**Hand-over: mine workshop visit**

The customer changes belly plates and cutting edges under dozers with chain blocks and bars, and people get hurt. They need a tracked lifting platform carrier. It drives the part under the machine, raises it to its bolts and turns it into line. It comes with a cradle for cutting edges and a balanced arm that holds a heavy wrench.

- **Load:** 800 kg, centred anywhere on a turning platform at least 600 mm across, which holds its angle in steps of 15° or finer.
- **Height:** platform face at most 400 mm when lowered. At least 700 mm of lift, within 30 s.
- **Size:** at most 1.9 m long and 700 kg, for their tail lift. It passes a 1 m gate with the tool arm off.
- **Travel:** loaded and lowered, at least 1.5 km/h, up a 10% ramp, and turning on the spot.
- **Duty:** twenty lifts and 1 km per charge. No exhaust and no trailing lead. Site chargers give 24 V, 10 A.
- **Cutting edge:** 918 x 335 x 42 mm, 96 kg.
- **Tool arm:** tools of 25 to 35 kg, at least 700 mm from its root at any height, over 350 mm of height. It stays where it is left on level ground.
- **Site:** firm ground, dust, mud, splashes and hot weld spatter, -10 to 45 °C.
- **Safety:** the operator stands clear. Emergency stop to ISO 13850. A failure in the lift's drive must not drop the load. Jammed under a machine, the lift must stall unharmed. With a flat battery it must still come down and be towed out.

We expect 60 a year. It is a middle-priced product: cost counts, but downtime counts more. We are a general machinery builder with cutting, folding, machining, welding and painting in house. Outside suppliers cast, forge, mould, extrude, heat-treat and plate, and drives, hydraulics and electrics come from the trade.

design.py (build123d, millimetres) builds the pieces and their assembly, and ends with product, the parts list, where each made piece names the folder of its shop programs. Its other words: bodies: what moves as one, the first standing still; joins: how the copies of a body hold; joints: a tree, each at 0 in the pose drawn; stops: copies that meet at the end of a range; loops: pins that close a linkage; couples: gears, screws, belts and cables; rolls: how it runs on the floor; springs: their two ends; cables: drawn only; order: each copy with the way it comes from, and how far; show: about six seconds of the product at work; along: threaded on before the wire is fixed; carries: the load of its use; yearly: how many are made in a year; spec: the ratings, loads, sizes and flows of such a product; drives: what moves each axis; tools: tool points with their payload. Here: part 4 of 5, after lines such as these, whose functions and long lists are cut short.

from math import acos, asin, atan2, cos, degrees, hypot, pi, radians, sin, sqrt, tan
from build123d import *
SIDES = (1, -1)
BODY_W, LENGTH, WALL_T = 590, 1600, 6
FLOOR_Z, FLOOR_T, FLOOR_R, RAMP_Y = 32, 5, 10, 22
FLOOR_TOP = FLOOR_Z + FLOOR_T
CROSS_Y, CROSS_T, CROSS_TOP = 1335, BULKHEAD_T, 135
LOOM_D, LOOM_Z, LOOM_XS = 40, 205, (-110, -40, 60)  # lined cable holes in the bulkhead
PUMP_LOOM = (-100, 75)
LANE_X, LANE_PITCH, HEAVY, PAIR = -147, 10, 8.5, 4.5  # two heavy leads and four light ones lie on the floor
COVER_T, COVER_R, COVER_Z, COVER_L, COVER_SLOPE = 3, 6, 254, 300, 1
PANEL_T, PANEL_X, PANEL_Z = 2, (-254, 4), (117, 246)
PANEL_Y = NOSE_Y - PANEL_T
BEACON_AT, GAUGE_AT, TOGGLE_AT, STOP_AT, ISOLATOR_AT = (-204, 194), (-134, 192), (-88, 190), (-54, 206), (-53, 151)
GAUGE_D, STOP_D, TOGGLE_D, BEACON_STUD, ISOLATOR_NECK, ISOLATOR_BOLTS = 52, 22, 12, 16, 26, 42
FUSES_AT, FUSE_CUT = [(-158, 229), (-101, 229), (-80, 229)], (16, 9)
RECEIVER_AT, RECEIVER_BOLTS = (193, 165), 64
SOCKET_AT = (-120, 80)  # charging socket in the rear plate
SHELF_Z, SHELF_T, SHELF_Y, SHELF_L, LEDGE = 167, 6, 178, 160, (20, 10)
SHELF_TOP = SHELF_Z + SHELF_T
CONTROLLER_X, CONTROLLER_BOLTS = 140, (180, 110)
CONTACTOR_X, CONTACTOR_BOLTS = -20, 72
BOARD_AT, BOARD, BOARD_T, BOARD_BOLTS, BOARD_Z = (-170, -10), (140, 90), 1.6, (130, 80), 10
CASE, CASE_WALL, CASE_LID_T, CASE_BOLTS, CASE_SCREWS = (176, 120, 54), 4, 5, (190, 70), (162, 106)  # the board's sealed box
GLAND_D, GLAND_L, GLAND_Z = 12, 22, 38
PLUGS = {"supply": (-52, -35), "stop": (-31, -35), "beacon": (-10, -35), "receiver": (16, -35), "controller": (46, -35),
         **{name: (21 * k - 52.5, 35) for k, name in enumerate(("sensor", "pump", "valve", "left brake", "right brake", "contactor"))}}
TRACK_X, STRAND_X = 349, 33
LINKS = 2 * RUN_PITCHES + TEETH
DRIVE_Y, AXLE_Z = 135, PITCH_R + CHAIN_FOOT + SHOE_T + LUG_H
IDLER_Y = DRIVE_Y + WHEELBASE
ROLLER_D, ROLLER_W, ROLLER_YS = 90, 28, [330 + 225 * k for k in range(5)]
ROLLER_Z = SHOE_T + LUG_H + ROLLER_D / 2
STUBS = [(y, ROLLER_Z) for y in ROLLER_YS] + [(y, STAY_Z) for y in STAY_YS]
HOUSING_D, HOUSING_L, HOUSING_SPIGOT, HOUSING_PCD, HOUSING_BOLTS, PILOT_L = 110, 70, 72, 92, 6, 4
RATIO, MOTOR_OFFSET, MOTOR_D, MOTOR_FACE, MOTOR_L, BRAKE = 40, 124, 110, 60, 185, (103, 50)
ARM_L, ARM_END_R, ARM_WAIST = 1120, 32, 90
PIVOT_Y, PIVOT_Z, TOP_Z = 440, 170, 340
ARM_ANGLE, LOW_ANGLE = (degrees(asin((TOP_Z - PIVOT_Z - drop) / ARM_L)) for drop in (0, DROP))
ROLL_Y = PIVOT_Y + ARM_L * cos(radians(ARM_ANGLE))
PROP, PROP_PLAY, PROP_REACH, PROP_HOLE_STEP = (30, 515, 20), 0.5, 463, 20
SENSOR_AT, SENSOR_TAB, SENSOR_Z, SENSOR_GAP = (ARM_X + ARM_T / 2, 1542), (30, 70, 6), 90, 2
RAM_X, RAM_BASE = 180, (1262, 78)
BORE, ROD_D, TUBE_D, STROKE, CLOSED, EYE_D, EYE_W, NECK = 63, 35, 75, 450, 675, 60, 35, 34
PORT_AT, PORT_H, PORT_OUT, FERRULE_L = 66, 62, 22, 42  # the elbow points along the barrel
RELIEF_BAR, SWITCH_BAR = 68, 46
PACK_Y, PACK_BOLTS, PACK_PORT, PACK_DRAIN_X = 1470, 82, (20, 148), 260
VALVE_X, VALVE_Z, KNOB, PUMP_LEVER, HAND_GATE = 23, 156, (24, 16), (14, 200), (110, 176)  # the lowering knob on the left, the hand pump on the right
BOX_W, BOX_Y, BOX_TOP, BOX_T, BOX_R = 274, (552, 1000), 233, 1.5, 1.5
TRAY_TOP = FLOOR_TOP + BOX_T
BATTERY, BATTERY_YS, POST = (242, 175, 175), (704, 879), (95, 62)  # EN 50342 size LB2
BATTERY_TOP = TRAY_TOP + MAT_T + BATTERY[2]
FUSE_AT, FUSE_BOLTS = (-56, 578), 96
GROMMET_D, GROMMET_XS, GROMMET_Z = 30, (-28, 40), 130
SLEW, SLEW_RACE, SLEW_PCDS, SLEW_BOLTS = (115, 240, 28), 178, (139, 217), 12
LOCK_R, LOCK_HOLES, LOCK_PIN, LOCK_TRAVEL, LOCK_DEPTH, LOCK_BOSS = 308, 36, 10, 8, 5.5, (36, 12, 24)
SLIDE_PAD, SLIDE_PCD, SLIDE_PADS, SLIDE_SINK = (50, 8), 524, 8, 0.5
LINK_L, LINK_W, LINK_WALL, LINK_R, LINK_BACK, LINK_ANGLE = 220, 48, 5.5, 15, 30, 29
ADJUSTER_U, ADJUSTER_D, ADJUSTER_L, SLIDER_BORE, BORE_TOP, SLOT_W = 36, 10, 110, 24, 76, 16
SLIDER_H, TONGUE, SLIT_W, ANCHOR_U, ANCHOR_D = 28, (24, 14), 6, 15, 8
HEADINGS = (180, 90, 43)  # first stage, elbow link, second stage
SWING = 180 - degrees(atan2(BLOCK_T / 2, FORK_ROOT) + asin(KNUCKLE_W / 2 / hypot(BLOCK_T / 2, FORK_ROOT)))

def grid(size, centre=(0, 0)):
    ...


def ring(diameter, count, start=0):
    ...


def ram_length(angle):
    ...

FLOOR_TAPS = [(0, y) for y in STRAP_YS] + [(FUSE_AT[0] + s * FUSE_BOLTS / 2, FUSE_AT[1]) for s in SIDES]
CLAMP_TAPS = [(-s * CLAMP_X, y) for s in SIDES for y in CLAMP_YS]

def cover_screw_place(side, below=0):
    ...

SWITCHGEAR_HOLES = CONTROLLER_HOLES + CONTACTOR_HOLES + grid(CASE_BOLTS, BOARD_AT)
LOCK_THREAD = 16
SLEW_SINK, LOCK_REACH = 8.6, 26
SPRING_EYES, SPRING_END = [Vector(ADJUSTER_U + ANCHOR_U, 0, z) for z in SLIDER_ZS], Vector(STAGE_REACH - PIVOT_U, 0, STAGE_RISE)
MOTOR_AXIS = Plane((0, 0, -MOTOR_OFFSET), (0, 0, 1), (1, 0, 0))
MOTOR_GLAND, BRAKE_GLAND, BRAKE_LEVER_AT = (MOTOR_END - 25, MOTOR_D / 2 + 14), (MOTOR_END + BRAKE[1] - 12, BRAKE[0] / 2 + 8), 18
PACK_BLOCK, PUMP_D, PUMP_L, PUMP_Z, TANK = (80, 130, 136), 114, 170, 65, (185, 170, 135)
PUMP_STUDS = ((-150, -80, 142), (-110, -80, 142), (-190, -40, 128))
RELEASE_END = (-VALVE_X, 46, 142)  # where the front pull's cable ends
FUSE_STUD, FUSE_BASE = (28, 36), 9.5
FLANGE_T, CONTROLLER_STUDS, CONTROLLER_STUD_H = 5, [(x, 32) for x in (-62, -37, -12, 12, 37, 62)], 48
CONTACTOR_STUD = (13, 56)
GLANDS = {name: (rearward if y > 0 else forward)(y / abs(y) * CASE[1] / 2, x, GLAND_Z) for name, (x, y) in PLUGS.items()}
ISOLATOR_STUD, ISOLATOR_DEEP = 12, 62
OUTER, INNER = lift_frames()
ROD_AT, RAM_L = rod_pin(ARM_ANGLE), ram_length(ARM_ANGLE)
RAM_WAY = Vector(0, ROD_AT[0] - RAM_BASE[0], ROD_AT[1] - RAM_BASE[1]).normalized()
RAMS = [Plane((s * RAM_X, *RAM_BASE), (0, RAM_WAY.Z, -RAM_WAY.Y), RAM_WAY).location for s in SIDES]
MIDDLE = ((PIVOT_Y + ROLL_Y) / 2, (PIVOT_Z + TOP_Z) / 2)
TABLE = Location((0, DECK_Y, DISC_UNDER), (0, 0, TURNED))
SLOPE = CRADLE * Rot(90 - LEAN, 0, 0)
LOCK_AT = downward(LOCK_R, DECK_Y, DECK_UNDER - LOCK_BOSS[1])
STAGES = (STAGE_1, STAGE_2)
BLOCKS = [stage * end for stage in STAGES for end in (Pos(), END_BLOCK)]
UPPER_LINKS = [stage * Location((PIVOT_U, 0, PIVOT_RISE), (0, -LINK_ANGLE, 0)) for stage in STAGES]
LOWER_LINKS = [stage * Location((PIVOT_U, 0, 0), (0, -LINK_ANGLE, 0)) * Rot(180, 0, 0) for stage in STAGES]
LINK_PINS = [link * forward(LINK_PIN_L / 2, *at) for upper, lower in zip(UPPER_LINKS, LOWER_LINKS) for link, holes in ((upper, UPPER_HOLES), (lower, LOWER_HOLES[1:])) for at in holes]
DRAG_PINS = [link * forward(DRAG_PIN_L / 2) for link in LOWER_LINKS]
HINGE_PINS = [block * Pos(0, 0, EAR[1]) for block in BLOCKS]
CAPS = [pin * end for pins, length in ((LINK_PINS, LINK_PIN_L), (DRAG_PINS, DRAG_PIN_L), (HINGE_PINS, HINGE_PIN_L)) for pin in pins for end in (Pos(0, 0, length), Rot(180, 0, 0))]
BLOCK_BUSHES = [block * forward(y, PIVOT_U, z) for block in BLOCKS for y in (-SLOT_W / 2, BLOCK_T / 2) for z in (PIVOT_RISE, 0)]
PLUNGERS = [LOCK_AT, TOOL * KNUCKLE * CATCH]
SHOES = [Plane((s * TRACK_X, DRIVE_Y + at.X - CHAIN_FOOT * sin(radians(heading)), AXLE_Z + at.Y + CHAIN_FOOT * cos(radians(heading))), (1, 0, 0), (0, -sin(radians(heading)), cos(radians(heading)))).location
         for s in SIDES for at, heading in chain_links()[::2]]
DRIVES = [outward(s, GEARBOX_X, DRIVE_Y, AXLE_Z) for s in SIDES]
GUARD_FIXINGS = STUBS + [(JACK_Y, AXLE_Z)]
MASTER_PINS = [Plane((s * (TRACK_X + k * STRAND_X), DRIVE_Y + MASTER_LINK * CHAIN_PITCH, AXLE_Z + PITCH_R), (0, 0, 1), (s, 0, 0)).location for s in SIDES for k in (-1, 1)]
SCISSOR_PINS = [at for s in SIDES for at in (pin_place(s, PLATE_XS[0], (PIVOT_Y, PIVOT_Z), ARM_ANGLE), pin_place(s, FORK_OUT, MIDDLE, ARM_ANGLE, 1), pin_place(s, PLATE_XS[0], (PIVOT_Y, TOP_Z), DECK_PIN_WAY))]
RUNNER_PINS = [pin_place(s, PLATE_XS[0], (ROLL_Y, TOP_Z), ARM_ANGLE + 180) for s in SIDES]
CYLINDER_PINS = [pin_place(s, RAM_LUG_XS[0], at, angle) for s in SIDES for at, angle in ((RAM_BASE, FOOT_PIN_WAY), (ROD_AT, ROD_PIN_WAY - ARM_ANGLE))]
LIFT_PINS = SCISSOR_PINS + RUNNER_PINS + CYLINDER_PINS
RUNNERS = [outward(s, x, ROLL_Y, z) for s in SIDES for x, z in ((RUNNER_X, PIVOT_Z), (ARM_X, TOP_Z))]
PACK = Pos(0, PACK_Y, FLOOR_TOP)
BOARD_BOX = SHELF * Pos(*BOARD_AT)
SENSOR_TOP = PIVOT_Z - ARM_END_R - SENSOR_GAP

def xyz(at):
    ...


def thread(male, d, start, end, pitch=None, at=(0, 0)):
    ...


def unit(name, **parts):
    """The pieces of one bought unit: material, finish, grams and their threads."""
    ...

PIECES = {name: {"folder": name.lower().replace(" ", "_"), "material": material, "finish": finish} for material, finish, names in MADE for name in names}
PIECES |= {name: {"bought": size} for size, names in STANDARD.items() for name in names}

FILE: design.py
for bought in [
    unit("braked DC motor 24 V 1 kW 3000 rpm, right-angle planetary gearbox 40:1, spring-applied brake 8 N m with latching hand release",
         Gearbox=("steel", "grey paint", 7600, *[thread(False, 8, 0, -18, at=at) for at in ring(HOUSING_PCD, HOUSING_BOLTS)]), Gearbox_output=("steel", "steel", 1200),
         Motor_stator=("steel", "black paint", 5200), Motor_rotor=("steel", "copper", 3100), Brake_body=("steel", "zinc steel", 1750), Brake_disc=("steel", "black", 130),
         Brake_lever=("steel", "zinc steel", 110)),
    unit("double-row ball bearing 4207-2RS C3, 35 x 72 x 23", Drive_bearing_inner=("bearing steel", "steel", 140), Drive_bearing_outer=("bearing steel", "steel", 260)),
    unit("double-row ball bearing 3204-2RS, 20 x 47 x 20.6", Wheel_bearing_inner=("bearing steel", "steel", 55), Wheel_bearing_outer=("bearing steel", "steel", 105)),
    unit("rotary shaft seal 50 x 62 x 7, type A, nbr", Shaft_seal=("rubber NBR", "black rubber", 16)),
    unit("parallel key DIN 6885 A 10 x 8 x 63", Hub_key=("steel C45", "steel", 38)),
    unit("parallel key DIN 6885 A 8 x 7 x 40", Gearbox_key=("steel C45", "steel", 17)),
    unit("bore circlip DIN 472 47 x 1.75, groove 49.5 x 1.85", Bore_circlip=("spring steel", "blackened steel", 7)),
    unit("shaft circlip DIN 471 30 x 1.5, groove 28.6 x 1.6", Pin_circlip=("spring steel", "blackened steel", 3)),
    unit("shim ring DIN 988 30 x 42 x 1", Runner_shim=("steel", "steel", 5)),
    unit("roller chain 16A-1 with weld-on outer plates, matched pair, 120 pitches", Track_chain=("steel", "grey steel", 16500)),
    unit("joining pin for 16A chain, 7.94 x 33.5, grooved at both ends", Master_pin=("hardened steel", "steel", 12)),
    unit("ball lock pin 12 x 100, T handle, stainless, 62 kN double shear", Prop_pin=("stainless steel", "stainless steel", 128)),
    unit("wrapped composite bush 30 x 34 x 20", Pivot_bush=("mild steel strip with sintered bronze and PTFE lining", "bronze", 30)),
    unit("wrapped composite bush 12 x 14 x 10", Arm_bush=("mild steel strip with sintered bronze and PTFE lining", "bronze", 3)),
    unit("extension spring 35 x 5.6 with a 23 x 4 spring inside it on the same eye plugs, peened SiCr wire, free length 195, 620 N initial tension, 38 N/mm", Balance_spring=("spring steel", "blackened steel", 650)),
    unit("disc spring 23 x 12.2 x 1, free height 1.6, 1100 N at 1.2", Disc_spring=("stainless spring steel", "stainless steel", 2.4)),
    unit("fibre friction washer 12.2 x 23 x 0.5", Friction_washer=("vulcanised fibre", "#7a2a20 plastic", 0.2)),
    unit("hydraulic cylinder 63/35 x 450, eye ends for 30 mm pins, 180 bar, with burst valve and breather", Cylinder_barrel=("steel", "#b01c20 paint", 8800), Cylinder_rod=("steel, hard chromed", "chrome", 6000)),
    unit("hydraulic power pack, motor 24 V 2 kW with start solenoid, gear pump 8 l/min, hand pump, check valve, solenoid lowering valve with flow control and manual release by knob and by cable, 4 l tank, "
         f"relief {RELIEF_BAR} bar, pressure switch {SWITCH_BAR} bar", Power_pack=("steel", "black paint", 16400, *[thread(False, 10, 0, 20, at=(0, s * PACK_BOLTS / 2)) for s in SIDES])),
    unit("bolted crossed roller bearing 115 x 240 x 28, static 135 kN", Slewing_ring_outer=("bearing steel", "steel", 3971),
         Slewing_ring_inner=("bearing steel", "steel", 2829, *[thread(False, 8, SLEW[2], 0, at=at) for at in ring(SLEW_PCDS[0], SLEW_BOLTS)])),
    unit("index plunger M16x1.5, pin 10, travel 8, with rest position", Index_body=("steel", "zinc steel", 38, thread(True, LOCK_THREAD, -1, -LOCK_REACH, 1.5)), Index_pin=("steel", "black", 38)),
    unit("sealed lead-acid battery 12 V 60 Ah", Battery=("PP", "black plastic", 18000)),
    unit("slow-blow bolt-down fuse 200 A 32 V in its holder", Main_fuse=("PBT-GF30 V0", "black plastic", 140)),
    unit("sealed two-channel DC motor controller 24 V, 2 x 160 A peak, IP65", Motor_controller=("aluminium", "aluminium", 1200)),
    unit("sealed contactor 250 A, coil 24 V 6 W", Main_contactor=("PBT-GF30 V0", "black plastic", 380)),
    unit("radio receiver 24 V, two proportional and three relay outputs", Radio_receiver=("PC", "#a9b4c8 plastic", 280, *[thread(False, 5, 0, -12, at=(s * RECEIVER_BOLTS / 2, 0)) for s in SIDES]),
         Receiver_plug=("PA6", "#1c3a9a plastic", 40)),
    unit("radio handset with stop button and rubber boot", Handset_boot=("TPU", "#26272e plastic", 110), Handset_case=("PA6", "#f0be55 plastic", 260), Handset_keys=("silicone", "#44464a plastic", 15),
         Handset_knob=("PA6", "#26272e plastic", 5), Handset_stop=("PA6", "#8e2a26 plastic", 5)),
    unit("inductive proximity switch M12x1, 24 V, 8 mm range", Height_sensor=("brass", "nickel", 30, thread(True, 12, 0, -60, 1))),
    unit("lock nut M12x1, 17 across flats", Sensor_nut=("brass", "nickel", 4, thread(False, 12, 0, 4, 1))),
    unit("panel charging socket 24 V 20 A, M22", Charge_socket=("PA6", "black plastic", 25, thread(True, STOP_D, -0.5, -20, 1.5))),
    unit("pull knob M22 with 1.8 m of lined pull cable, 4.5 mm outside", Release_pull=("PA6", "black plastic", 20, thread(True, STOP_D, -0.5, -13, 1.5))),
    unit("LED beacon 24 V 3 W, blue, M16 stud", Beacon_base=("PC", "#1236a8 plastic", 60, thread(True, BEACON_STUD, -0.5, -16, 1.5)), Beacon_lens=("PC", "#1580f0 plastic", 70)),
    unit("panel nut M16x1.5", Beacon_nut=("PA6", "black plastic", 2, thread(False, BEACON_STUD, 0, -6, 1.5))),
    unit("battery gauge 24 V with hour meter, 52 mm", Battery_gauge=("PC", "#23262b plastic", 90, thread(True, GAUGE_D, -0.5, -20, 1.5))),
    unit("gauge ring nut M52x1.5", Gauge_nut=("PA6", "black plastic", 6, thread(False, GAUGE_D, 0, -8, 1.5))),
    unit("emergency stop, flat 40 mm mushroom in a 22 mm hole, twist release, two NC contacts 10 A", Stop_button=("PA6", "black plastic", 14, thread(True, STOP_D, -0.5, -13, 1.5)), Stop_head=("PA6", "#d8505a plastic", 14),
         Stop_contacts=("PA6", "grey plastic", 28)),
    unit("panel nut M22x1.5", Panel_nut=("PA6", "grey plastic", 4, thread(False, STOP_D, 0, -6, 1.5))),
    unit("lit toggle switch M12, on-off, 20 A 24 V", Toggle_switch=("brass", "chrome", 26, thread(True, TOGGLE_D, -PANEL_T, 10, 1))),
    unit("flip guard for an M12 toggle switch", Toggle_guard=("PC", "#8a1020 plastic", 8)),
    unit("panel nut M12x1, 14 across flats", Toggle_nut=("brass", "nickel", 1.4, thread(False, TOGGLE_D, 0, 3, 1))),
    unit("lockable battery isolator 250 A 24 V", Isolator_body=("zinc", "zinc steel", 260, *[thread(False, 4, -PANEL_T, -PANEL_T - 8, at=(0, s * ISOLATOR_BOLTS / 2)) for s in SIDES]),
         Isolator_plate=("steel", "#d8323c paint", 45), Isolator_lever=("zinc", "#d8323c paint", 50)),
    unit("snap-in holder with blade fuse 32 V: 10 A in the first and second, 15 A in the third", Panel_fuse=("PA6", "black plastic", 6)),
    unit("flanged enclosure 176 x 120 x 59, IP67, with a clear, sealed lid and eleven M12 entries", Box_lid=("PC", "clear", 90),
         Board_box=("PC", "#c9cbc8 plastic", 280, *[thread(False, 3, BOARD_Z, BOARD_Z - 7, at=at) for at in grid(BOARD_BOLTS)], *[thread(False, 4, CASE[2], CASE[2] - 12, at=at) for at in grid(CASE_SCREWS)],
                    *[{**thread(False, GLAND_D, 0, 0, 1.5), "from": xyz(at), "to": xyz(at * Pos(0, 0, -CASE_WALL))} for at in GLANDS.values()])),
    unit("rubber grommet 30 x 24 x 1.5", Box_grommet=("rubber", "black rubber", 4)),
    unit("rubber grommet 40 x 34 x 5", Loom_grommet=("rubber", "black rubber", 7)),
    unit("large washer ISO 7093 M6", Cover_washer=("stainless steel", "stainless steel", 3)),
    unit("large washer ISO 7093 M6, zinc plated", Clamp_washer=("steel", "zinc steel", 3)),
    unit("stainless lifting eye M8, 24 mm opening", Eye_bolt=("stainless steel", "stainless steel", 47, thread(True, 8, 0, -13))),
    unit("dozer cutting edge 918 x 335 x 42, five holes", Cutting_edge=("steel", "#cfcfcd paint", 96000)),
]:
    PIECES |= bought
PIECES["Cutting edge"]["prop"] = True
PIECES["Pin circlip"]["flexible"] = PIECES["Bore circlip"]["flexible"] = True
PIECES["Pivot screw"]["finish"] = "stainless steel"
PIECES["Floor"]["threads"] = [thread(False, 6, FLOOR_TOP, FLOOR_Z, at=at) for at in FLOOR_TAPS + CLAMP_TAPS]
PIECES["Spring slider"]["threads"] = [thread(False, ADJUSTER_D, SLIDER_H / 2, -SLIDER_H / 2)]


def named(piece, *numbers):
    return [f"{piece}-{n}" for n in numbers]


def first(piece, count):
    return named(piece, *range(1, count + 1))


def share(piece, k, count=1):
    """The copies of side or stage k, where each has so many."""
    return named(piece, *range(k * count + 1, (k + 1) * count + 1))


def one_each(k, *pieces):
    return [f"{piece}-{k + 1}" for piece in pieces]


def way(place, direction=(0, 0, 1)):
    """A direction of a placed piece, in the product's frame."""
    return xyz((place * Pos(*direction)).position - place.position)


def joined(how, base, others):
    return [[other, base, how] for other in others]


def paired(how, these, those):
    return [[a, b, how] for a, b in zip(these, those, strict=True)]


def hinge(name, on, moves, at, axis, **more):
    return {"name": name, "type": "hinge", "on": on, "moves": moves, "at": xyz(at), "axis": xyz(axis), **more}


def put(names, direction=None, travel=None, **more):
    names = [names] if isinstance(names, str) else names
    return {"put": names, **({"from": xyz(direction), "travel": travel} if direction else {}), **more}


def group(name, *steps):
    return {"group": name, "steps": list(steps)}


def bearing(kind, n):
    return [f"{kind} bearing inner-{n}", f"{kind} bearing outer-{n}"]


def knuckle_bushes(k):
    """The upper and lower bush of the tool arm's k-th upright hinge."""
    return share("Arm bush", len(BLOCK_BUSHES) // 2 + k, 2)


def knuckle_rings(k):
    """What lies in the knuckle of that hinge."""
    return [*knuckle_bushes(k), *share("Friction washer", k, 2), f"Disc spring-{k + 1}"]


LIFT_PIN_NAMES = first("Scissor pin", len(SCISSOR_PINS)) + first("Runner pin", len(RUNNER_PINS)) + first("Cylinder pin", len(CYLINDER_PINS))


def kept(*pins):
    """Lift pins, each with its keeper and the keeper's screw."""
    return [name for pin in pins for name in (pin, *one_each(LIFT_PIN_NAMES.index(pin), "Pin keeper", "Keeper screw"))]


ABOVE, BELOW, FRONT, REAR, ACROSS, VERTICAL = (0, 0, 1), (0, 0, -1), (0, -1, 0), (0, 1, 0), (1, 0, 0), (0, 0, 1)
HANDS = list(enumerate(zip(SIDES, ("right", "left"))))
ROLLERS = len(ROLLER_YS)
LIFT = (ram_length(LOW_ANGLE) - RAM_L, CLOSED + STROKE - RAM_L)
RAM_FORCE = round(RELIEF_BAR / 10 * pi * BORE ** 2 / 4, -2)
LINK_DROP, DRIVE_IN = 2 * LINK_ANGLE, 500

BODIES = {"frame": ["Floor-1"]}
JOINS, JOINTS, STOPS, LOOPS, COUPLES, DRIVEN, SPRINGS = [], [], [], [], [], [], []

# ---- chassis and tracks
JOINS += joined("weld", "Floor-1", [*first("Side wall", 2), "Bulkhead-1", "Cross member-1", "Rear plate-1", *first("Pivot lug", 2), *first("Cylinder lug", 4), *first("Foot beam", 2)])
JOINS += joined("weld", "Bulkhead-1", first("Pivot lug", 2)) + joined("weld", "Cross member-1", first("Foot beam", 2))
JOINS += [["Nose bar-1", "Nose plate-1", "weld"], ["Sensor tab-1", "Rear plate-1", "weld"], ["Brow-1", "Front cover-1", "weld"]]
JOINS += joined("snap", "Control panel-1", first("Panel fuse", len(FUSES_AT))) + paired("snap", first("Master clip", 2 * len(MASTER_PINS)), [pin for pin in first("Master pin", len(MASTER_PINS)) for _ in SIDES])
for k, (s, hand) in HANDS:
    n, idler_bearings = k + 1, (2 * ROLLERS + 2 * k + 1, 2 * ROLLERS + 2 * k + 2)
    JOINS += joined("weld", f"Side wall-{n}", ["Nose plate-1", "Bulkhead-1", "Cross member-1", "Rear plate-1", *share("Stub axle", k, len(STUBS)),
                                                *one_each(k, "Lower rail", "Rail keeper", "Stop pad", "Shelf ledge", "Lug tie", "Foot beam", "Jack block")])
    JOINS += joined("weld", f"Foot beam-{n}", share("Cylinder lug", k, 2)) + [[f"Lug tie-{n}", f"Pivot lug-{n}", "weld"], [f"Pivot bush-{3 * k + 1}", f"Pivot lug-{n}", "press"]]
    JOINS += [[f"Service prop-{n}", plate, "rests"] for plate in ("Cross member-1", "Rear plate-1")] + [[f"Prop pin-{n}", f"Rail keeper-{n}", "rests"]]
    JOINS += joined("weld", f"Track chain-{n}", share("Track shoe", k, LINKS // 2))
    JOINS += [[f"Shaft seal-{n}", f"Bearing housing-{n}", "press"]] + joined("press", f"Drive shaft-{n}", share("Drive bearing inner", k, 2))
    JOINS += joined("weld", f"Drive hub-{n}", share("Sprocket plate", k, 2)) + joined("weld", f"Idler hub-{n}", share("Sprocket plate", k + 2, 2))
    JOINS += joined("press", f"Idler hub-{n}", named("Wheel bearing outer", *idler_bearings)) + [[f"Bore circlip-{2 * ROLLERS + n}", f"Idler hub-{n}", "snap"]]
    BODIES[f"{hand} sprocket"] = one_each(k, "Drive shaft", "Bearing spacer", "Hub key", "Gearbox key", "Gearbox output", "Drive hub", "End washer", "Shaft bolt") + share("Drive bearing inner", k, 2) + share("Sprocket plate", k, 2)
    BODIES[f"{hand} rotor"] = one_each(k, "Motor rotor", "Brake disc")
    BODIES[f"{hand} idler"] = [f"Idler hub-{n}", f"Bore circlip-{2 * ROLLERS + n}", *share("Sprocket plate", k + 2, 2), *named("Wheel bearing outer", *idler_bearings)]
    JOINTS += [hinge(f"{hand} track", "frame", f"{hand} sprocket", (s * TRACK_X, DRIVE_Y, AXLE_Z), ACROSS),
               hinge(f"{hand} motor", "frame", f"{hand} rotor", DRIVES[k] * MOTOR_AXIS.offset(MOTOR_FACE).location, REAR),
               hinge(f"{hand} idler", "frame", f"{hand} idler", (s * TRACK_X, IDLER_Y, AXLE_Z), ACROSS)]
    COUPLES += [{"follows": f"{hand} motor", "drive": f"{hand} track", "ratio": s * RATIO, "between": one_each(k, "Motor rotor", "Gearbox output"), "unit": True},
                *[{"follows": f"{hand} idler", "drive": f"{hand} track", "between": named("Sprocket plate", i + 4, i), "belt": f"Track chain-{n}"} for i in (2 * n - 1, 2 * n)]]
    DRIVEN += [{"joint": f"{hand} track", "by": one_each(k, "Motor stator", "Motor rotor"), "rated": 115, "peak": 340, "speed": 450, "brake": True}]
    for i, y in enumerate(ROLLER_YS):
        roller = one_each(k * ROLLERS + i, "Road roller", "Wheel bearing outer", "Bore circlip")
        BODIES[f"{hand} roller {i + 1}"] = roller
        JOINS += [[roller[1], roller[0], "press"], [roller[2], roller[0], "snap"]]
        JOINTS += [hinge(f"{hand} roller {i + 1}", "frame", f"{hand} roller {i + 1}", (s * TRACK_X, y, ROLLER_Z), ACROSS)]

# ---- scissor, deck and turntable
DECK_FRAME = [*first("Deck skirt", 2), *first("Deck beam", 2), "Cross rib-1", *first("Long rib", 2), *first("Deck lug", 4), *first("Upper rail", 2), *first("Deck gusset", 2), "Ring seat-1", "Lock boss-1"]
CRADLE_PLATES = [*first("Cradle horn", 2), *first("Cradle cheek", 2)]
HANDSET_PARTS = one_each(0, "Handset boot", "Handset case", "Handset keys", "Handset knob", "Handset stop")
BODIES |= {
    "outer arms": [*first("Outer arm", 4), *first("Arm block", 4), "Arm tie-1", *kept(*named("Scissor pin", 1, 2, 4, 5), *first("Runner pin", 2))],
    "inner arms": [*first("Inner arm", 2), "Lift beam-1", *first("Rod lug", 4), *named("Pivot bush", 2, 3, 5, 6), *kept(*named("Cylinder pin", 2, 4)), *first("Runner axle", 2), *first("Runner shim", 2), *first("Pin circlip", 2)],
    "deck": ["Deck plate-1", *DECK_FRAME, *kept(*named("Scissor pin", 3, 6)), "Index body-1", "Slewing ring outer-1", *first("Ring screw", SLEW_BOLTS), "Dirt ring-1",
             *first("Slide pad", SLIDE_PADS), *first("Pad screw", SLIDE_PADS), "Arm bracket-1", *knuckle_rings(0), *first("Bracket screw", 4), *first("Bracket nut", 4), *HANDSET_PARTS],
    "index pin": ["Index pin-1"],
    "turntable": ["Turntable disc-1", "Turntable hub-1", "Slewing ring inner-1", *first("Disc screw", SLEW_BOLTS), "Cradle base-1", *CRADLE_PLATES, "Cradle web-1", *first("Cradle bracket", 2),
                  *first("Rest pin", 2), *first("Pin flag", 2), *first("Cradle washer", 4), *first("Cradle bolt", 4), "Cutting edge-1"],
}
JOINS += joined("weld", "Arm tie-1", named("Outer arm", 1, 3)) + joined("weld", "Lift beam-1", first("Inner arm", 2) + first("Rod lug", 4))
JOINS += joined("weld", "Deck plate-1", DECK_FRAME) + joined("weld", "Deck skirt-1", first("Deck beam", 2) + first("Deck lug", 4)) + joined("weld", "Deck skirt-2", first("Deck beam", 2) + first("Long rib", 2))
JOINS += paired("weld", first("Pin keeper", len(LIFT_PINS)), LIFT_PIN_NAMES) + paired("snap", first("Pin circlip", 2), first("Runner axle", 2)) + [["Dirt ring-1", "Deck plate-1", "glue"]]
JOINS += joined("weld", "Cross rib-1", first("Deck beam", 2) + first("Long rib", 2)) + paired("weld", first("Deck gusset", 2), first("Deck beam", 2))
JOINS += joined("weld", "Cradle base-1", CRADLE_PLATES) + joined("weld", "Cradle web-1", CRADLE_PLATES) + paired("weld", CRADLE_PLATES, 2 * first("Cradle bracket", 2))
JOINS += paired("weld", first("Pin flag", 2), first("Rest pin", 2)) + paired("rests", first("Pin flag", 2), first("Cradle bracket", 2))
JOINS += joined("rests", "Cradle web-1", ["Cutting edge-1"]) + [["Cutting edge-1", pin, "rests"] for pin in first("Rest pin", 2)] + [["Handset boot-1", "Deck plate-1", "rests"]]
JOINTS += [hinge("lower pivot", "frame", "outer arms", (0, PIVOT_Y, PIVOT_Z), ACROSS),
           hinge("centre pivot", "outer arms", "inner arms", (0, *MIDDLE), ACROSS),
           hinge("top pivot", "inner arms", "deck", (0, PIVOT_Y, TOP_Z), ACROSS),
           {"name": "index pin", "type": "slide", "on": "deck", "moves": "index pin", "at": xyz(LOCK_AT), "axis": xyz(BELOW), "range": [0, LOCK_TRAVEL], "holds_by": ["Index pin-1", "Index body-1"]},
           hinge("turntable", "deck", "turntable", TABLE, VERTICAL, after={"index pin": LOCK_TRAVEL}, holds_by=["Index pin-1", "Turntable disc-1"])]
LOOPS += [{"between": ["deck", "outer arms"], "type": "slot", "at": xyz((0, ROLL_Y, TOP_Z)), "axis": xyz(ACROSS), "along": xyz(REAR)}]
for k, (s, hand) in HANDS:
    n = k + 1
    JOINS += [[block, arm, "weld"] for block in share("Arm block", k, 2) for arm in share("Outer arm", k, 2)] + joined("press", f"Inner arm-{n}", [*named("Pivot bush", 3 * k + 2, 3 * k + 3), f"Runner axle-{n}"])
    for i, (level, arms) in enumerate((("lower", "inner arms"), ("upper", "outer arms"))):
        runner = [f"Runner-{2 * k + i + 1}", f"Pivot bush-{2 * k + i + 7}"]
        BODIES[f"{hand} {level} runner"] = runner
        JOINS += [[runner[1], runner[0], "press"]]
        JOINTS += [hinge(f"{hand} {level} runner", arms, f"{hand} {level} runner", RUNNERS[2 * k + i], ACROSS)]
    BODIES |= {f"{hand} barrel": [f"Cylinder barrel-{n}"], f"{hand} rod": [f"Cylinder rod-{n}"]}
    JOINTS += [hinge(f"{hand} cylinder foot", "frame", f"{hand} barrel", RAMS[k], ACROSS),
               {"name": f"{hand} lift", "type": "slide", "on": f"{hand} barrel", "moves": f"{hand} rod", "at": xyz(RAMS[k]), "axis": xyz(RAM_WAY), "range": xyz(LIFT)}]
    LOOPS += [{"between": [f"{hand} rod", "inner arms"], "at": xyz((s * RAM_X, *ROD_AT)), "axis": xyz(ACROSS)},
              {"between": ["frame", f"{hand} lower runner"], "type": "slot", "at": xyz(RUNNERS[2 * k]), "axis": xyz(ACROSS), "along": xyz(REAR)}]
    STOPS += [{"joint": f"{hand} lift", "at": xyz(LIFT)[0], "between": one_each(k, "Deck beam", "Stop pad")}, {"joint": f"{hand} lift", "at": xyz(LIFT)[1], "between": one_each(k, "Cylinder rod", "Cylinder barrel")}]
    DRIVEN += [{"joint": f"{hand} lift", "by": one_each(k, "Cylinder barrel", "Cylinder rod"), "rated": RAM_FORCE, "peak": RAM_FORCE, "speed": 21, "brake": True}]  # the check valve holds it


# ---- tool arm
ARM_PIN_NAMES = first("Link pin", len(LINK_PINS)) + first("Drag pin", len(DRAG_PINS)) + first("Hinge pin", len(HINGE_PINS))
BLOCK_NAMES = [name for k in range(len(STAGES)) for name in one_each(k, "Root block", "Fork block")]


def capped(*pins):
    """Pins with the cap and screw at each end."""
    return [name for pin in pins for name in (pin, *share("Pin cap", ARM_PIN_NAMES.index(pin), 2), *share("Pivot screw", ARM_PIN_NAMES.index(pin), 2))]


def fork(i):
    """A block with its bushes and hinge pin."""
    return [BLOCK_NAMES[i], *share("Arm bush", i, 4), *capped(f"Hinge pin-{i + 1}")]


def stage_drag(k):
    """The friction washers and the disc springs on the root pivot of a stage's lower link."""
    return share("Friction washer", len(BLOCKS) + k, 2), share("Disc spring", len(BLOCKS) // 2 + k, 2)


def swivel(name, on, moves, i, bent):
    return hinge(name, on, moves, BLOCKS[i], VERTICAL, range=xyz((-SWING - bent, SWING - bent)), holds_by=[f"Friction washer-{2 * i + 1}", BLOCK_NAMES[i]])


BODIES |= {"elbow link": ["Elbow link-1", *knuckle_rings(1), *knuckle_rings(2)], "tool ring": ["Tool ring-1", *knuckle_rings(3), "Index body-2"], "tool catch": ["Index pin-2"]}
JOINS += [[bush, knuckle, "press"] for k, knuckle in enumerate(("Arm bracket-1", "Elbow link-1", "Elbow link-1", "Tool ring-1")) for bush in knuckle_bushes(k)]
for k, stage in enumerate(("inner", "outer")):
    n, side, pins, (washers, discs) = k + 1, way(STAGES[k], (0, 1, 0)), share("Link pin", k, 4), stage_drag(k)
    root, end, upper, lower = (f"{stage} {part}" for part in ("root block", "end block", "upper link", "lower link"))
    BODIES |= {root: fork(2 * k) + one_each(k, "Spring slider", "Anchor dowel", "Adjuster rod", "Dome nut", "Adjuster nut", "Balance spring"), end: fork(2 * k + 1),
               upper: [f"Upper link-{n}", *capped(*pins[:3])], lower: [f"Lower link-{n}", *capped(f"Drag pin-{n}", pins[3]), *washers, *discs]}
    JOINS += [[bush, BLOCK_NAMES[i], "press"] for i in (2 * k, 2 * k + 1) for bush in share("Arm bush", i, 4)]
    JOINS += [[f"Anchor dowel-{n}", f"Spring slider-{n}", "press"], [f"Dome nut-{n}", f"Adjuster rod-{n}", "glue"]]
    JOINTS += [swivel(("arm swing", "outer elbow")[k], ("deck", "elbow link")[k], root, 2 * k, (0, HEADINGS[2] - HEADINGS[1])[k]),
               hinge(f"{stage} reach", root, lower, LOWER_LINKS[k], side, range=[0, LINK_DROP], holds_by=[washers[0], f"Root block-{n}"]),
               hinge(f"{stage} wrist", lower, end, LOWER_LINKS[k] * Pos(LINK_L, 0, 0), side),
               hinge(f"{stage} upper link", root, upper, UPPER_LINKS[k], side),
               swivel(("inner elbow", "tool swivel")[k], end, ("elbow link", "tool ring")[k], 2 * k + 1, (HEADINGS[1] - HEADINGS[0], 0)[k])]
    LOOPS += [{"between": [upper, end], "at": xyz(UPPER_LINKS[k] * Pos(LINK_L, 0, 0)), "axis": side}]
    STOPS += [{"joint": f"{stage} reach", "at": at, "between": [f"Lower link-{n}", block]} for at, block in zip((0, LINK_DROP), one_each(k, "Root block", "Fork block"))]
    SPRINGS += [{"copy": f"Balance spring-{n}", "from": [root, xyz(STAGES[k] * Pos(SPRING_EYES[k]))], "to": [lower, xyz(STAGES[k] * Pos(SPRING_END))]}]

JOINTS += [{"name": "tool catch", "type": "slide", "on": "tool ring", "moves": "tool catch", "at": xyz(PLUNGERS[1]), "axis": way(PLUNGERS[1]), "range": [0, LOCK_TRAVEL], "holds_by": ["Index pin-2", "Index body-2"]}]


# ---- order of assembly
def chassis_steps():
    """The weldment is reamed through the holes in its walls and painted before the bushes go in."""
    steps = [put("Floor-1"), put(["Bulkhead-1", "Cross member-1", "Rear plate-1"], ABOVE, 40), put(first("Foot beam", 2), ABOVE, 120), put([*first("Cylinder lug", 4), *first("Pivot lug", 2)], ABOVE, 240),
             put("Sensor tab-1", FRONT, 30)]
    for k, (s, hand) in HANDS:
        n, out, inside = k + 1, (s, 0, 0), (-s, 0, 0)
        steps += [group(f"{hand} wall", put(f"Side wall-{n}"), put([*share("Stub axle", k, len(STUBS)), f"Jack block-{n}"], out, 20), put(one_each(k, "Lower rail", "Rail keeper", "Stop pad", "Shelf ledge", "Lug tie"), inside, 20)),
                  put(f"@{hand} wall", out, 60)]
    return steps + [put("Nose plate-1", FRONT, 40), put("Nose bar-1", FRONT, 30), put(named("Pivot bush", 1, 4), ACROSS, 70)]


def drive_steps(k, s, hand):
    n, out, inside = k + 1, (s, 0, 0), (-s, 0, 0)
    return [group(f"{hand} shaft", put(f"Drive shaft-{n}"), put(bearing("Drive", 2 * n - 1), out, 180), put(one_each(k, "Bearing spacer", "Outer spacer"), out, 160), put(bearing("Drive", 2 * n), out, 130), put(f"Gearbox key-{n}", REAR, 20)),
            group(f"{hand} cartridge", put(f"Bearing housing-{n}"), put(f"Shaft seal-{n}", out, 20), put(f"@{hand} shaft", inside, 190)),
            put(f"@{hand} cartridge", path=[[-s * 125, 0, 0], [0, 0, 240]])]


def gearmotor_steps(k, s, hand):
    gearmotor = one_each(k, "Gearbox", "Gearbox output", "Motor stator", "Motor rotor", "Brake body", "Brake disc", "Brake lever")
    return [put(gearmotor, path=[[-s * 56, 0, 0], [0, 260, 0], [0, 0, 240]]), put(share("Housing screw", k, HOUSING_BOLTS), (s, 0, 0), 100)]


def track_steps(k, s, hand):
    n, out, inside, idler = k + 1, (s, 0, 0), (-s, 0, 0), 2 * ROLLERS + 2 * k
    steps = [put(f"Hub key-{n}", REAR, 20),
             group(f"{hand} sprocket", put(f"Drive hub-{n}"), put(f"Sprocket plate-{2 * n - 1}", inside, 40), put(f"Sprocket plate-{2 * n}", out, 40)),
             put(f"@{hand} sprocket", out, 120), put(f"End washer-{n}", out, 20), put(f"Shaft bolt-{n}", out, 35)]
    for i in range(k * ROLLERS + 1, n * ROLLERS + 1):
        steps += [group(f"roller {i}", put(f"Road roller-{i}"), put(bearing("Wheel", i), out, 35), put(f"Bore circlip-{i}", out, 15)), put(f"@roller {i}", out, 80)]
    shoes = {side: [] for side in (ABOVE, BELOW, FRONT, REAR)}
    for name, at in zip(share("Track shoe", k, LINKS // 2), SHOES[k * LINKS // 2:]):
        shoes[max(shoes, key=lambda side: Vector(side).dot(Vector(way(at))))].append(name)
    return steps + [
        put(f"Top guide-{n}", out, 80), put(share("Axle sleeve", k, len(STUBS)), out, 55),
        group(f"{hand} yoke", put(f"Idler yoke-{n}"), put(f"Jack screw-{n}", REAR, 80), put(f"Jack lock nut-{n}", FRONT, 60), put(f"Jack nut-{n}", FRONT, 55)),
        group(f"{hand} idler", put(f"Idler hub-{n}"), put(f"Sprocket plate-{2 * n + 3}", inside, 40), put(f"Sprocket plate-{2 * n + 4}", out, 40), put(bearing("Wheel", idler + 1), out, 70),
              put(bearing("Wheel", idler + 2), out, 50), put(f"Bore circlip-{2 * ROLLERS + n}", out, 30), put(f"@{hand} yoke", FRONT, 120), put(f"Idler axle-{n}", inside, 110), put(f"Idler sleeve-{n}", out, 45)),
        put(f"@{hand} idler", path=[[0, 40, 0], [s * 120, 0, 0]]), *[put(f"Idler {piece}-{2 * n - 1}", path=[[-s * 50, 0, 0], [0, 0, 200]]) for piece in ("washer", "screw")],
        put(f"Track chain-{n}", in_place="wound"), *[put(names, side, 30) for side, names in shoes.items()],
        *[put(pin, out, 110) for pin in share("Master pin", k, 2)], put(share("Master clip", k, 4), BELOW, 20),
        put(f"Track guard-{n}", out, 40), put([*share("Guard screw", k, len(GUARD_FIXINGS)), f"Idler washer-{2 * n}"], out, 30), put(f"Idler screw-{2 * n}", out, 30)]


def power_steps():
    return [group("tray", put("Battery tray-1"), put(first("Box grommet", 2), FRONT, 15), put("Battery nest-1", path=[[0, 0, 160], [0, -460, 0]])), put("@tray", ABOVE, 240),
            put(first("Strap rod", 2), ABOVE, 220), put(["Main fuse-1", *first("Loom clamp", 4)], ABOVE, 240), put(first("Fuse screw", 2) + first("Clamp washer", 4), ABOVE, 220), put(first("Clamp screw", 4), ABOVE, 220),
            put([*first("Strap nut", 2), "Battery mat-1"], ABOVE, 220), put("Battery-1", ABOVE, 240), put("Battery-2", ABOVE, 240), put("Battery strap-1", ABOVE, 50),
            put(named("Strap nut", 3, 4), ABOVE, 30), put(["Fuse lid-1", "Battery lid-1"], ABOVE, 80), put(first("Lid screw", 6), ABOVE, 30),
            put(first("Loom grommet", 3), REAR, 20), put("Loom grommet-4", FRONT, 20),
            group("sensor", put("Height sensor-1"), put("Sensor nut-1", ABOVE, 50)), put("@sensor", ABOVE, 80), put("Sensor nut-2", path=[[0, 0, -25], [0, -40, 0], [-40, 0, 0], [0, 0, 200]]), put("Charge socket-1", REAR, 40), put("Panel nut-2", FRONT, 30),
            put("Power pack-1", ABOVE, 240), put(first("Pack screw", 2), BELOW, 25), put("Rear cover-1", ABOVE, 200),
            put(named("Cover washer", 3, 4), FRONT, 20), put(named("Cover screw", 3, 4), FRONT, 25), put(named("Cover washer", 5, 6), REAR, 20), put(named("Cover screw", 5, 6), REAR, 25)]


def bushed(name, piece, *hinges):
    """A knuckle with its bushes and the rings of its drag."""
    rings = zip(zip(*[knuckle_rings(k) for k in hinges]), (ABOVE, BELOW, ABOVE, BELOW, ABOVE))
    upper_bush, lower_bush, upper_washer, lower_washer, disc = [put(list(names), side, 20) for names, side in rings]
    return group(name, put(piece), upper_bush, lower_bush, disc, upper_washer, lower_washer)


def lift_pin_steps(pin, travel=65, onward=()):
    """It slides in with its keeper, which is then screwed down; onward is the way out from under the deck."""
    i = LIFT_PIN_NAMES.index(pin)
    return [put(name, path=[way(LIFT_PINS[i], (0, 0, travel)), *onward]) for name in (f"@lift pin {i + 1}", f"Keeper screw-{i + 1}")]


def lift_steps():
    outer, inner, crossed, fitted, decked = [put("Arm tie-1")], [put("Lift beam-1"), put(first("Rod lug", 4), way(INNER, REAR), 40)], [], [], []
    pins = [group(f"lift pin {i + 1}", put(pin), put(f"Pin keeper-{i + 1}", way(at), 15)) for i, (pin, at) in enumerate(zip(LIFT_PIN_NAMES, LIFT_PINS))]
    for k, (s, hand) in HANDS:
        n, out, (lower_pin, centre_pin, top_pin) = k + 1, (s, 0, 0), share("Scissor pin", k, 3)
        outer += [put(f"Outer arm-{2 * n - 1}", out, 20), put(share("Arm block", k, 2), out, 20), put(f"Outer arm-{2 * n}", out, 20)]
        inner += [put(f"Inner arm-{n}", out, 20)]
        crossed += [group(f"runner {i}", put(f"Runner-{i}"), put(f"Pivot bush-{i + 6}", out, 30)) for i in (2 * n - 1, 2 * n)]
        crossed += [*lift_pin_steps(centre_pin), *[put(piece, out, 35) for piece in (f"Runner axle-{n}", f"@runner {2 * n - 1}", f"Runner shim-{n}", f"Pin circlip-{n}")]]
        fitted += [*lift_pin_steps(lower_pin), put(one_each(k, "Cylinder barrel", "Cylinder rod"), ABOVE, 200), *[step for pin in share("Cylinder pin", k, 2) for step in lift_pin_steps(pin)],
                   put(f"@runner {2 * n}", REAR, 70), put(f"Service prop-{n}", REAR, PROP[1]), put(f"Prop pin-{n}", ABOVE, 120)]
        decked += lift_pin_steps(top_pin, 120, [[0, 0, -60], [0, -500, 0]]) + lift_pin_steps(f"Runner pin-{n}", 62, [[0, 0, -60], [0, 150, 0]])
    inner += [put(named("Pivot bush", 3 * k + 2, 3 * k + 3), (s, 0, 0), 30) for k, (s, hand) in HANDS]
    runners = [step for step in crossed if "group" in step]
    deck = group("deck", put("Deck plate-1"), put([*first("Deck skirt", 2), "Cross rib-1", "Ring seat-1", "Lock boss-1"], BELOW, 30),
                 put([*first("Deck beam", 2), *first("Long rib", 2), *first("Deck lug", 4), *first("Upper rail", 2)], BELOW, 90), put(first("Deck gusset", 2), BELOW, 90),
                 put(one_each(0, "Slewing ring outer", "Slewing ring inner"), BELOW, 90), put(first("Ring screw", SLEW_BOLTS), BELOW, 60), put(["Dirt ring-1", "Turntable hub-1", *first("Slide pad", SLIDE_PADS)], ABOVE, 40),
                 put(first("Pad screw", SLIDE_PADS), ABOVE, 25), put("Turntable disc-1", ABOVE, 30), put(first("Disc screw", SLEW_BOLTS), ABOVE, 65), put(one_each(0, "Index body", "Index pin"), BELOW, 50),
                 put("@bracket", ABOVE, 50), put(first("Bracket screw", 4), ABOVE, 60), put(first("Bracket nut", 4), BELOW, 20))
    return [*pins, *runners, bushed("bracket", "Arm bracket-1", 0), group("outer frame", *outer), group("inner frame", *inner),
            group("scissor", put("@outer frame"), put("@inner frame", way(INNER, FRONT), ARM_L + 100), *[step for step in crossed if "put" in step]),
            put("@scissor", path=[[0, 85, 0], [0, 0, 300]]), *fitted, deck, put("@deck", ABOVE, 150), *decked]


def panel_steps():
    front, rear = ([f"Cable gland-{i + 1}" for i, (_, y) in enumerate(PLUGS.values()) if s * y > 0] for s in (-1, 1))
    box = group("box", put("Board box-1"), put(front, FRONT, 20), put(rear, REAR, 20), put("Interface board-1", ABOVE, 60), put(first("Board screw", 4), ABOVE, 60), put("Box lid-1", ABOVE, 20), put(first("Box screw", 4), ABOVE, 20))
    shelf = group("shelf", put("Shelf-1"), put(["Motor controller-1", "Main contactor-1"], ABOVE, 20), put("@box", ABOVE, 20), put(first("Switchgear screw", len(SWITCHGEAR_HOLES)), ABOVE, 20))
    controls = group("controls", put("Control panel-1"), put(one_each(0, "Beacon base", "Beacon lens"), FRONT, 25), put(["Battery gauge-1", *first("Panel fuse", 3)], FRONT, 55), put(["Beacon nut-1", "Gauge nut-1"], REAR, 55),
                     put(one_each(0, "Stop button", "Stop head"), FRONT, 25), put("Panel nut-1", REAR, 20), put("Stop contacts-1", REAR, 20),
                     put("Toggle switch-1", REAR, 35), put("Toggle guard-1", FRONT, 35), put("Toggle nut-1", path=[[0, -27, 0], [0, 0, -8], [0, -20, 0]]),
                     put("Isolator body-1", REAR, 25), put("Isolator plate-1", FRONT, 25), put(named("Panel screw", 5, 6), FRONT, 20), put("Isolator lever-1", FRONT, 20))
    return [put(one_each(0, "Radio receiver", "Receiver plug"), path=[[0, 10, 0], [0, 0, 160]]), put(first("Receiver screw", 2), FRONT, 20), box, shelf, put("@shelf", ABOVE, 100), put(first("Shelf screw", 4), ABOVE, 20),
            controls, put("@controls", FRONT, 80), put(first("Panel screw", 4), FRONT, 20), put("Release pull-1", FRONT, 40), put("Panel nut-3", REAR, 20),
            group("cover", put("Front cover-1"), put("Brow-1", FRONT, 20)), put("@cover", FRONT, COVER_L + 20),
            put([*first("Cover washer", 2), *first("Eye bolt", 2)], FRONT, 25), put(first("Cover screw", 2), FRONT, 25), put(first("Top screw", 2), way(cover_screw_place(1)), 20)]


def cradle_steps():
    out = way(SLOPE)
    steps = [group("cradle", put("Cradle base-1"), put(CRADLE_PLATES, ABOVE, 20), put("Cradle web-1", way(SLOPE, REAR), 250), put(first("Cradle bracket", 2), way(SLOPE, REAR), 250)),
             put("@cradle", ABOVE, 30), put(first("Cradle washer", 4), ABOVE, 15), put(first("Cradle bolt", 4), ABOVE, 30)]
    for n in (1, 2):
        steps += [group(f"pin {n}", put(f"Rest pin-{n}"), put(f"Pin flag-{n}", out, 60)), put(f"@pin {n}", out, 120)]
    return steps


def pin_steps(pin, travel, discs=()):
    """A pin, then the disc spring, if it has any, the cap and the screw at each of its ends."""
    i = ARM_PIN_NAMES.index(pin)
    steps = [put(pin, way(CAPS[2 * i]), travel)] + [put(disc, way(at), 20) for disc, at in zip(discs, CAPS[2 * i:])]
    return steps + [put(f"{piece}-{cap + 1}", way(CAPS[cap]), 20) for cap in (2 * i, 2 * i + 1) for piece in ("Pin cap", "Pivot screw")]


def arm_steps():
    def block_steps(i):
        return [put(BLOCK_NAMES[i]), *[put(share("Arm bush", 2 * i + j, 2), way(BLOCKS[i], side), 20) for j, side in enumerate((FRONT, REAR))]]

    steps = [bushed("elbow", "Elbow link-1", 1, 2), bushed("ring", "Tool ring-1", 3)]
    for k, stage in enumerate(STAGES):
        n, side, ahead, pins, (washers, discs) = k + 1, way(stage, REAR), way(stage, ACROSS), share("Link pin", k, 4), stage_drag(k)
        steps += [group(f"adjuster {n}", put(f"Adjuster rod-{n}"), put(f"Dome nut-{n}", ABOVE, 20)),
                  group(f"spring {n}", put(f"Spring slider-{n}"), put(f"Balance spring-{n}", ahead, 30), put(f"Anchor dowel-{n}", side, 25)),
                  group(f"root {n}", *block_steps(2 * k), put(f"@adjuster {n}", ABOVE, 115), put(f"Adjuster nut-{n}", BELOW, 100), put(f"@spring {n}", BELOW, 150)),
                  group(f"end {n}", *block_steps(2 * k + 1)),
                  group(f"stage {n}", put(f"@root {n}"), put(f"Upper link-{n}", way(UPPER_LINKS[k]), 70), put(f"@end {n}", ahead, 100), *[step for pin in pins[:3] for step in pin_steps(pin, 60)],
                        *[put(washer, way(LOWER_LINKS[k], face), 20) for washer, face in zip(washers, (FRONT, REAR))],
                        put(f"Lower link-{n}", way(LOWER_LINKS[k]), 70), *pin_steps(f"Drag pin-{n}", 60, discs), *pin_steps(pins[3], 60)),
                  put(f"@stage {n}", ahead, 50), *pin_steps(f"Hinge pin-{2 * n - 1}", 100),
                  put(("@elbow", "@ring")[k], ahead, 50), *pin_steps(f"Hinge pin-{2 * n}", 100)]
    return steps + [put(one_each(1, "Index body", "Index pin"), way(PLUNGERS[1]), 50)]


ORDER = chassis_steps() + [step for steps in (drive_steps, gearmotor_steps, track_steps) for k, (s, hand) in HANDS for step in steps(k, s, hand)]
ORDER += power_steps() + lift_steps() + panel_steps() + cradle_steps() + arm_steps() + [put(HANDSET_PARTS, ABOVE, 50), put("Cutting edge-1", way(SLOPE, REAR), 300)]


# ---- cables and hoses
# Supply: two 12 V 60 Ah batteries in series > slow-blow 200 A fuse > isolator. Behind the isolator:
#   power rail, 24 V 200 A (320 A for the seconds of a loaded skid turn), 25 mm2: main contactor > motor controller (2 x 160 A peak, 10 mm2 to each track motor)
#     and the pump's start solenoid (110 A). The controller holds the tracks while the pump runs, so the two never add up.
#   control rail, 24 V 10 A, 1.5 mm2: panel fuse 2 > toggle switch > interface board, in its sealed box > beacon (0.15 A), radio receiver, height sensor
#   safe rail, 24 V 4 A: board > stop button > a relay that the receiver holds in > contactor coil (0.25 A), both brakes (1 A each), start solenoid (1.5 A), lowering valve (0.8 A), each on a transistor
#   gauge: panel fuse 1. Charging, 10 A, 1.5 mm2: socket > panel fuse 3 (15 A) > the isolator's battery side.
# The stop button, the handset's stop or loss of radio breaks the safe rail: the contactor drops, the brakes go on and the lowering valve shuts, even with a transistor shorted.
# The height sensor sees the inner arm for the first 140 of lift. Above that the controller creeps, and the raise signal passes the pack's pressure switch.
# Oil: pump or hand pump > check valve > a 3/8 inch hose, SAE 100R17 with a least bend radius of 65, to each cylinder's burst valve; back through the lowering valve to the tank.
# The leads carry ring terminals, boots and latching plugs, and are tied into looms; only their runs are drawn
MOTOR_LEAD, CORE, MULTICORE, HOSE_D = 6.5, 2.5, 6, 16


def cable(d, colour, *corners, bend=3.1):
    """A lead on the chassis from corner to corner, with bends of so many diameters."""
    corners = [Vector(c) for c in corners]
    ways = [(b - a).normalized() for a, b in zip(corners, corners[1:])]
    points = [(corners[0], ways[0])]
    for corner, a, b in zip(corners[1:], ways, ways[1:]):
        back = bend * d * tan(radians(a.get_angle(b)) / 2)
        points += [(corner - a * back, a), (corner + b * back, b)] if back > 0.5 else [(corner, a)]
    return {"d": d, "finish": f"{colour} rubber", "through": [["frame", xyz(at), xyz(on)] for at, on in points + [(corners[-1], ways[-1])]]}


def in_grommet(x, z, seat):
    at = ring(19, 6)[seat]
    return x + at[0], z + at[1]


def aft(hole, seat, before=279, behind=345):
    """Rearward through a grommet of the bulkhead."""
    x, z = in_grommet(LOOM_XS[hole], LOOM_Z, seat)
    return [(x, before, z), (x, behind, z)]


def to_pump_bay(hole, seat, lane, far_seat, end_y, before=279):
    """Through the bulkhead, along the floor beside the battery box, and through the cross member."""
    x, z = in_grommet(*PUMP_LOOM, far_seat)
    lane_x, floor = LANE_X - LANE_PITCH * lane, FLOOR_TOP + (HEAVY if lane < 2 else PAIR) / 2
    return [*aft(hole, seat, before, 430), (lane_x, 490, floor), (lane_x, 1030, floor), (x, 1130, floor), (x, 1280, z), (x, end_y, z)]


def plug(name, beyond):
    """From a plug of the interface board out through its gland, and so far beyond."""
    foot, gland = BOARD_BOX * Pos(*PLUGS[name], BOARD_Z + BOARD_T), BOARD_BOX * GLANDS[name]
    return [xyz(foot), (*xyz(foot)[:2], gland.position.Z), xyz(gland * Pos(0, 0, GLAND_L + beyond))]


def behind(at, deep, y, dx=0):
    """Straight back from a terminal of a panel device."""
    return [(at[0] + dx, PANEL_Y + deep, at[1]), (at[0] + dx, y, at[1])]


def controller_stud(n, y):
    x, z = CONTROLLER_X + CONTROLLER_STUDS[n][0], SHELF_TOP + CONTROLLER_STUD_H - 2
    return [(x, SHELF_Y + CONTROLLER_STUDS[n][1], z), (x, y, z)]


def motor_lead(s, n, seat):
    x, y, z = xyz(DRIVES[SIDES.index(s)] * Pos(MOTOR_GLAND[0] + (4, -4)[n % 2], 0, MOTOR_GLAND[1] - MOTOR_OFFSET))
    way_in = aft(2, seat, 268 - 8 * (n % 2), y)
    return cable(MOTOR_LEAD, ("red", "black")[n % 2], *controller_stud(n, way_in[0][1]), *way_in, (x + s * 30, y, way_in[1][2]), (x + s * 30, y, z), (x, y, z))


def brake_lead(s, hand, hole, seat):
    x, y, z = xyz(DRIVES[SIDES.index(s)] * Pos(BRAKE_GLAND[0], 0, BRAKE_GLAND[1] - MOTOR_OFFSET))
    way_in = aft(hole, seat, behind=y)
    return cable(PAIR, "grey", *plug(f"{hand} brake", 14), *way_in, (x + s * 25, y, way_in[1][2]), (x + s * 25, y, z), (x, y, z))


def hose(k, s):  # its loop behind the battery box takes up the barrel's swing
    port, gate = (s * PACK_PORT[0], PACK_Y - PACK_BLOCK[1] / 2 - 22, PACK_PORT[1]), (s * PACK_PORT[0], CROSS_Y - 20, PACK_PORT[1])
    elbow, r = RAMS[k] * Pos(PORT_H, 0, PORT_AT + PORT_OUT), (RAM_X - PACK_PORT[0]) / 2
    loop = [((2 * r, FERRULE_L), RAM_WAY), ((r, FERRULE_L + r), (s, 0, 0)), ((0, FERRULE_L), -RAM_WAY), ((0, 0), -RAM_WAY)]
    on_barrel = [[f"{HANDS[k][1][1]} barrel", xyz(elbow * Pos(0, s * inboard, ahead)), xyz(on)] for (inboard, ahead), on in loop]
    return {"d": HOSE_D, "finish": "black rubber", "through": [["frame", xyz(port), xyz(FRONT)], ["frame", xyz(gate), xyz(FRONT)], *on_barrel]}


POST_Z, OVER_Z = BATTERY_TOP - 8, BOX_TOP - 10
FRONT_POSTS, REAR_POSTS = BATTERY_YS[0] - POST[1], BATTERY_YS[1] + POST[1]
FUSE_IN, FUSE_OUT = ((FUSE_AT[0] + s * FUSE_STUD[0], FUSE_AT[1], TRAY_TOP + FUSE_STUD[1]) for s in (-1, 1))
CONTACTOR_IN, CONTACTOR_OUT = ((CONTACTOR_X + s * CONTACTOR_STUD[0], SHELF_Y, SHELF_TOP + CONTACTOR_STUD[1] - 2) for s in (-1, 1))
PUMP_FEED, PUMP_RETURN = ((x, PACK_Y + y, FLOOR_TOP + z - 4) for x, y, z in PUMP_STUDS[1:])
SENSOR_END, SOCKET_END = (*SENSOR_AT, SENSOR_TOP - 60), (SOCKET_AT[0], LENGTH - 28, SOCKET_AT[1])
CONTROLLER_MINUS, VALVE_END = controller_stud(1, 0)[0], (-VALVE_X - 16, PACK_Y + 86, VALVE_Z)
PULL_X, PULL_Z, PULL_END = 2 * LANE_PITCH - LANE_X, FLOOR_TOP + PAIR / 2, xyz(PACK * Pos(*RELEASE_END))

CABLES = [
    cable(HEAVY, "black", (POST[0], FRONT_POSTS, POST_Z), (POST[0], FRONT_POSTS + 22, OVER_Z), (POST[0], REAR_POSTS - 22, OVER_Z), (POST[0], REAR_POSTS, POST_Z)),
    cable(HEAVY, "red", (-POST[0], FRONT_POSTS, POST_Z), (FUSE_IN[0], FUSE_AT[1], POST_Z), FUSE_IN),
    cable(HEAVY, "red", FUSE_OUT, (GROMMET_XS[0], FUSE_AT[1], GROMMET_Z), (GROMMET_XS[0], 490, GROMMET_Z), *aft(1, 3, 275, 430)[::-1], (-65, 230, 200), (-65, 105, 195), *behind(ISOLATOR_AT, ISOLATOR_DEEP - 4, 84, -ISOLATOR_STUD)[:1]),
    cable(HEAVY, "red", *behind(ISOLATOR_AT, ISOLATOR_DEEP - 4, 0, ISOLATOR_STUD)[:1], (CONTACTOR_IN[0], 105, CONTACTOR_IN[2]), CONTACTOR_IN),
    cable(HEAVY, "red", CONTACTOR_OUT, (30, SHELF_Y, CONTACTOR_OUT[2]), controller_stud(0, 0)[0]),
    cable(HEAVY, "red", CONTACTOR_OUT, (CONTACTOR_OUT[0], 215, CONTACTOR_OUT[2]), *to_pump_bay(1, 0, 0, 0, 1385, 255), (-62, PUMP_FEED[1], PUMP_FEED[2]), PUMP_FEED),
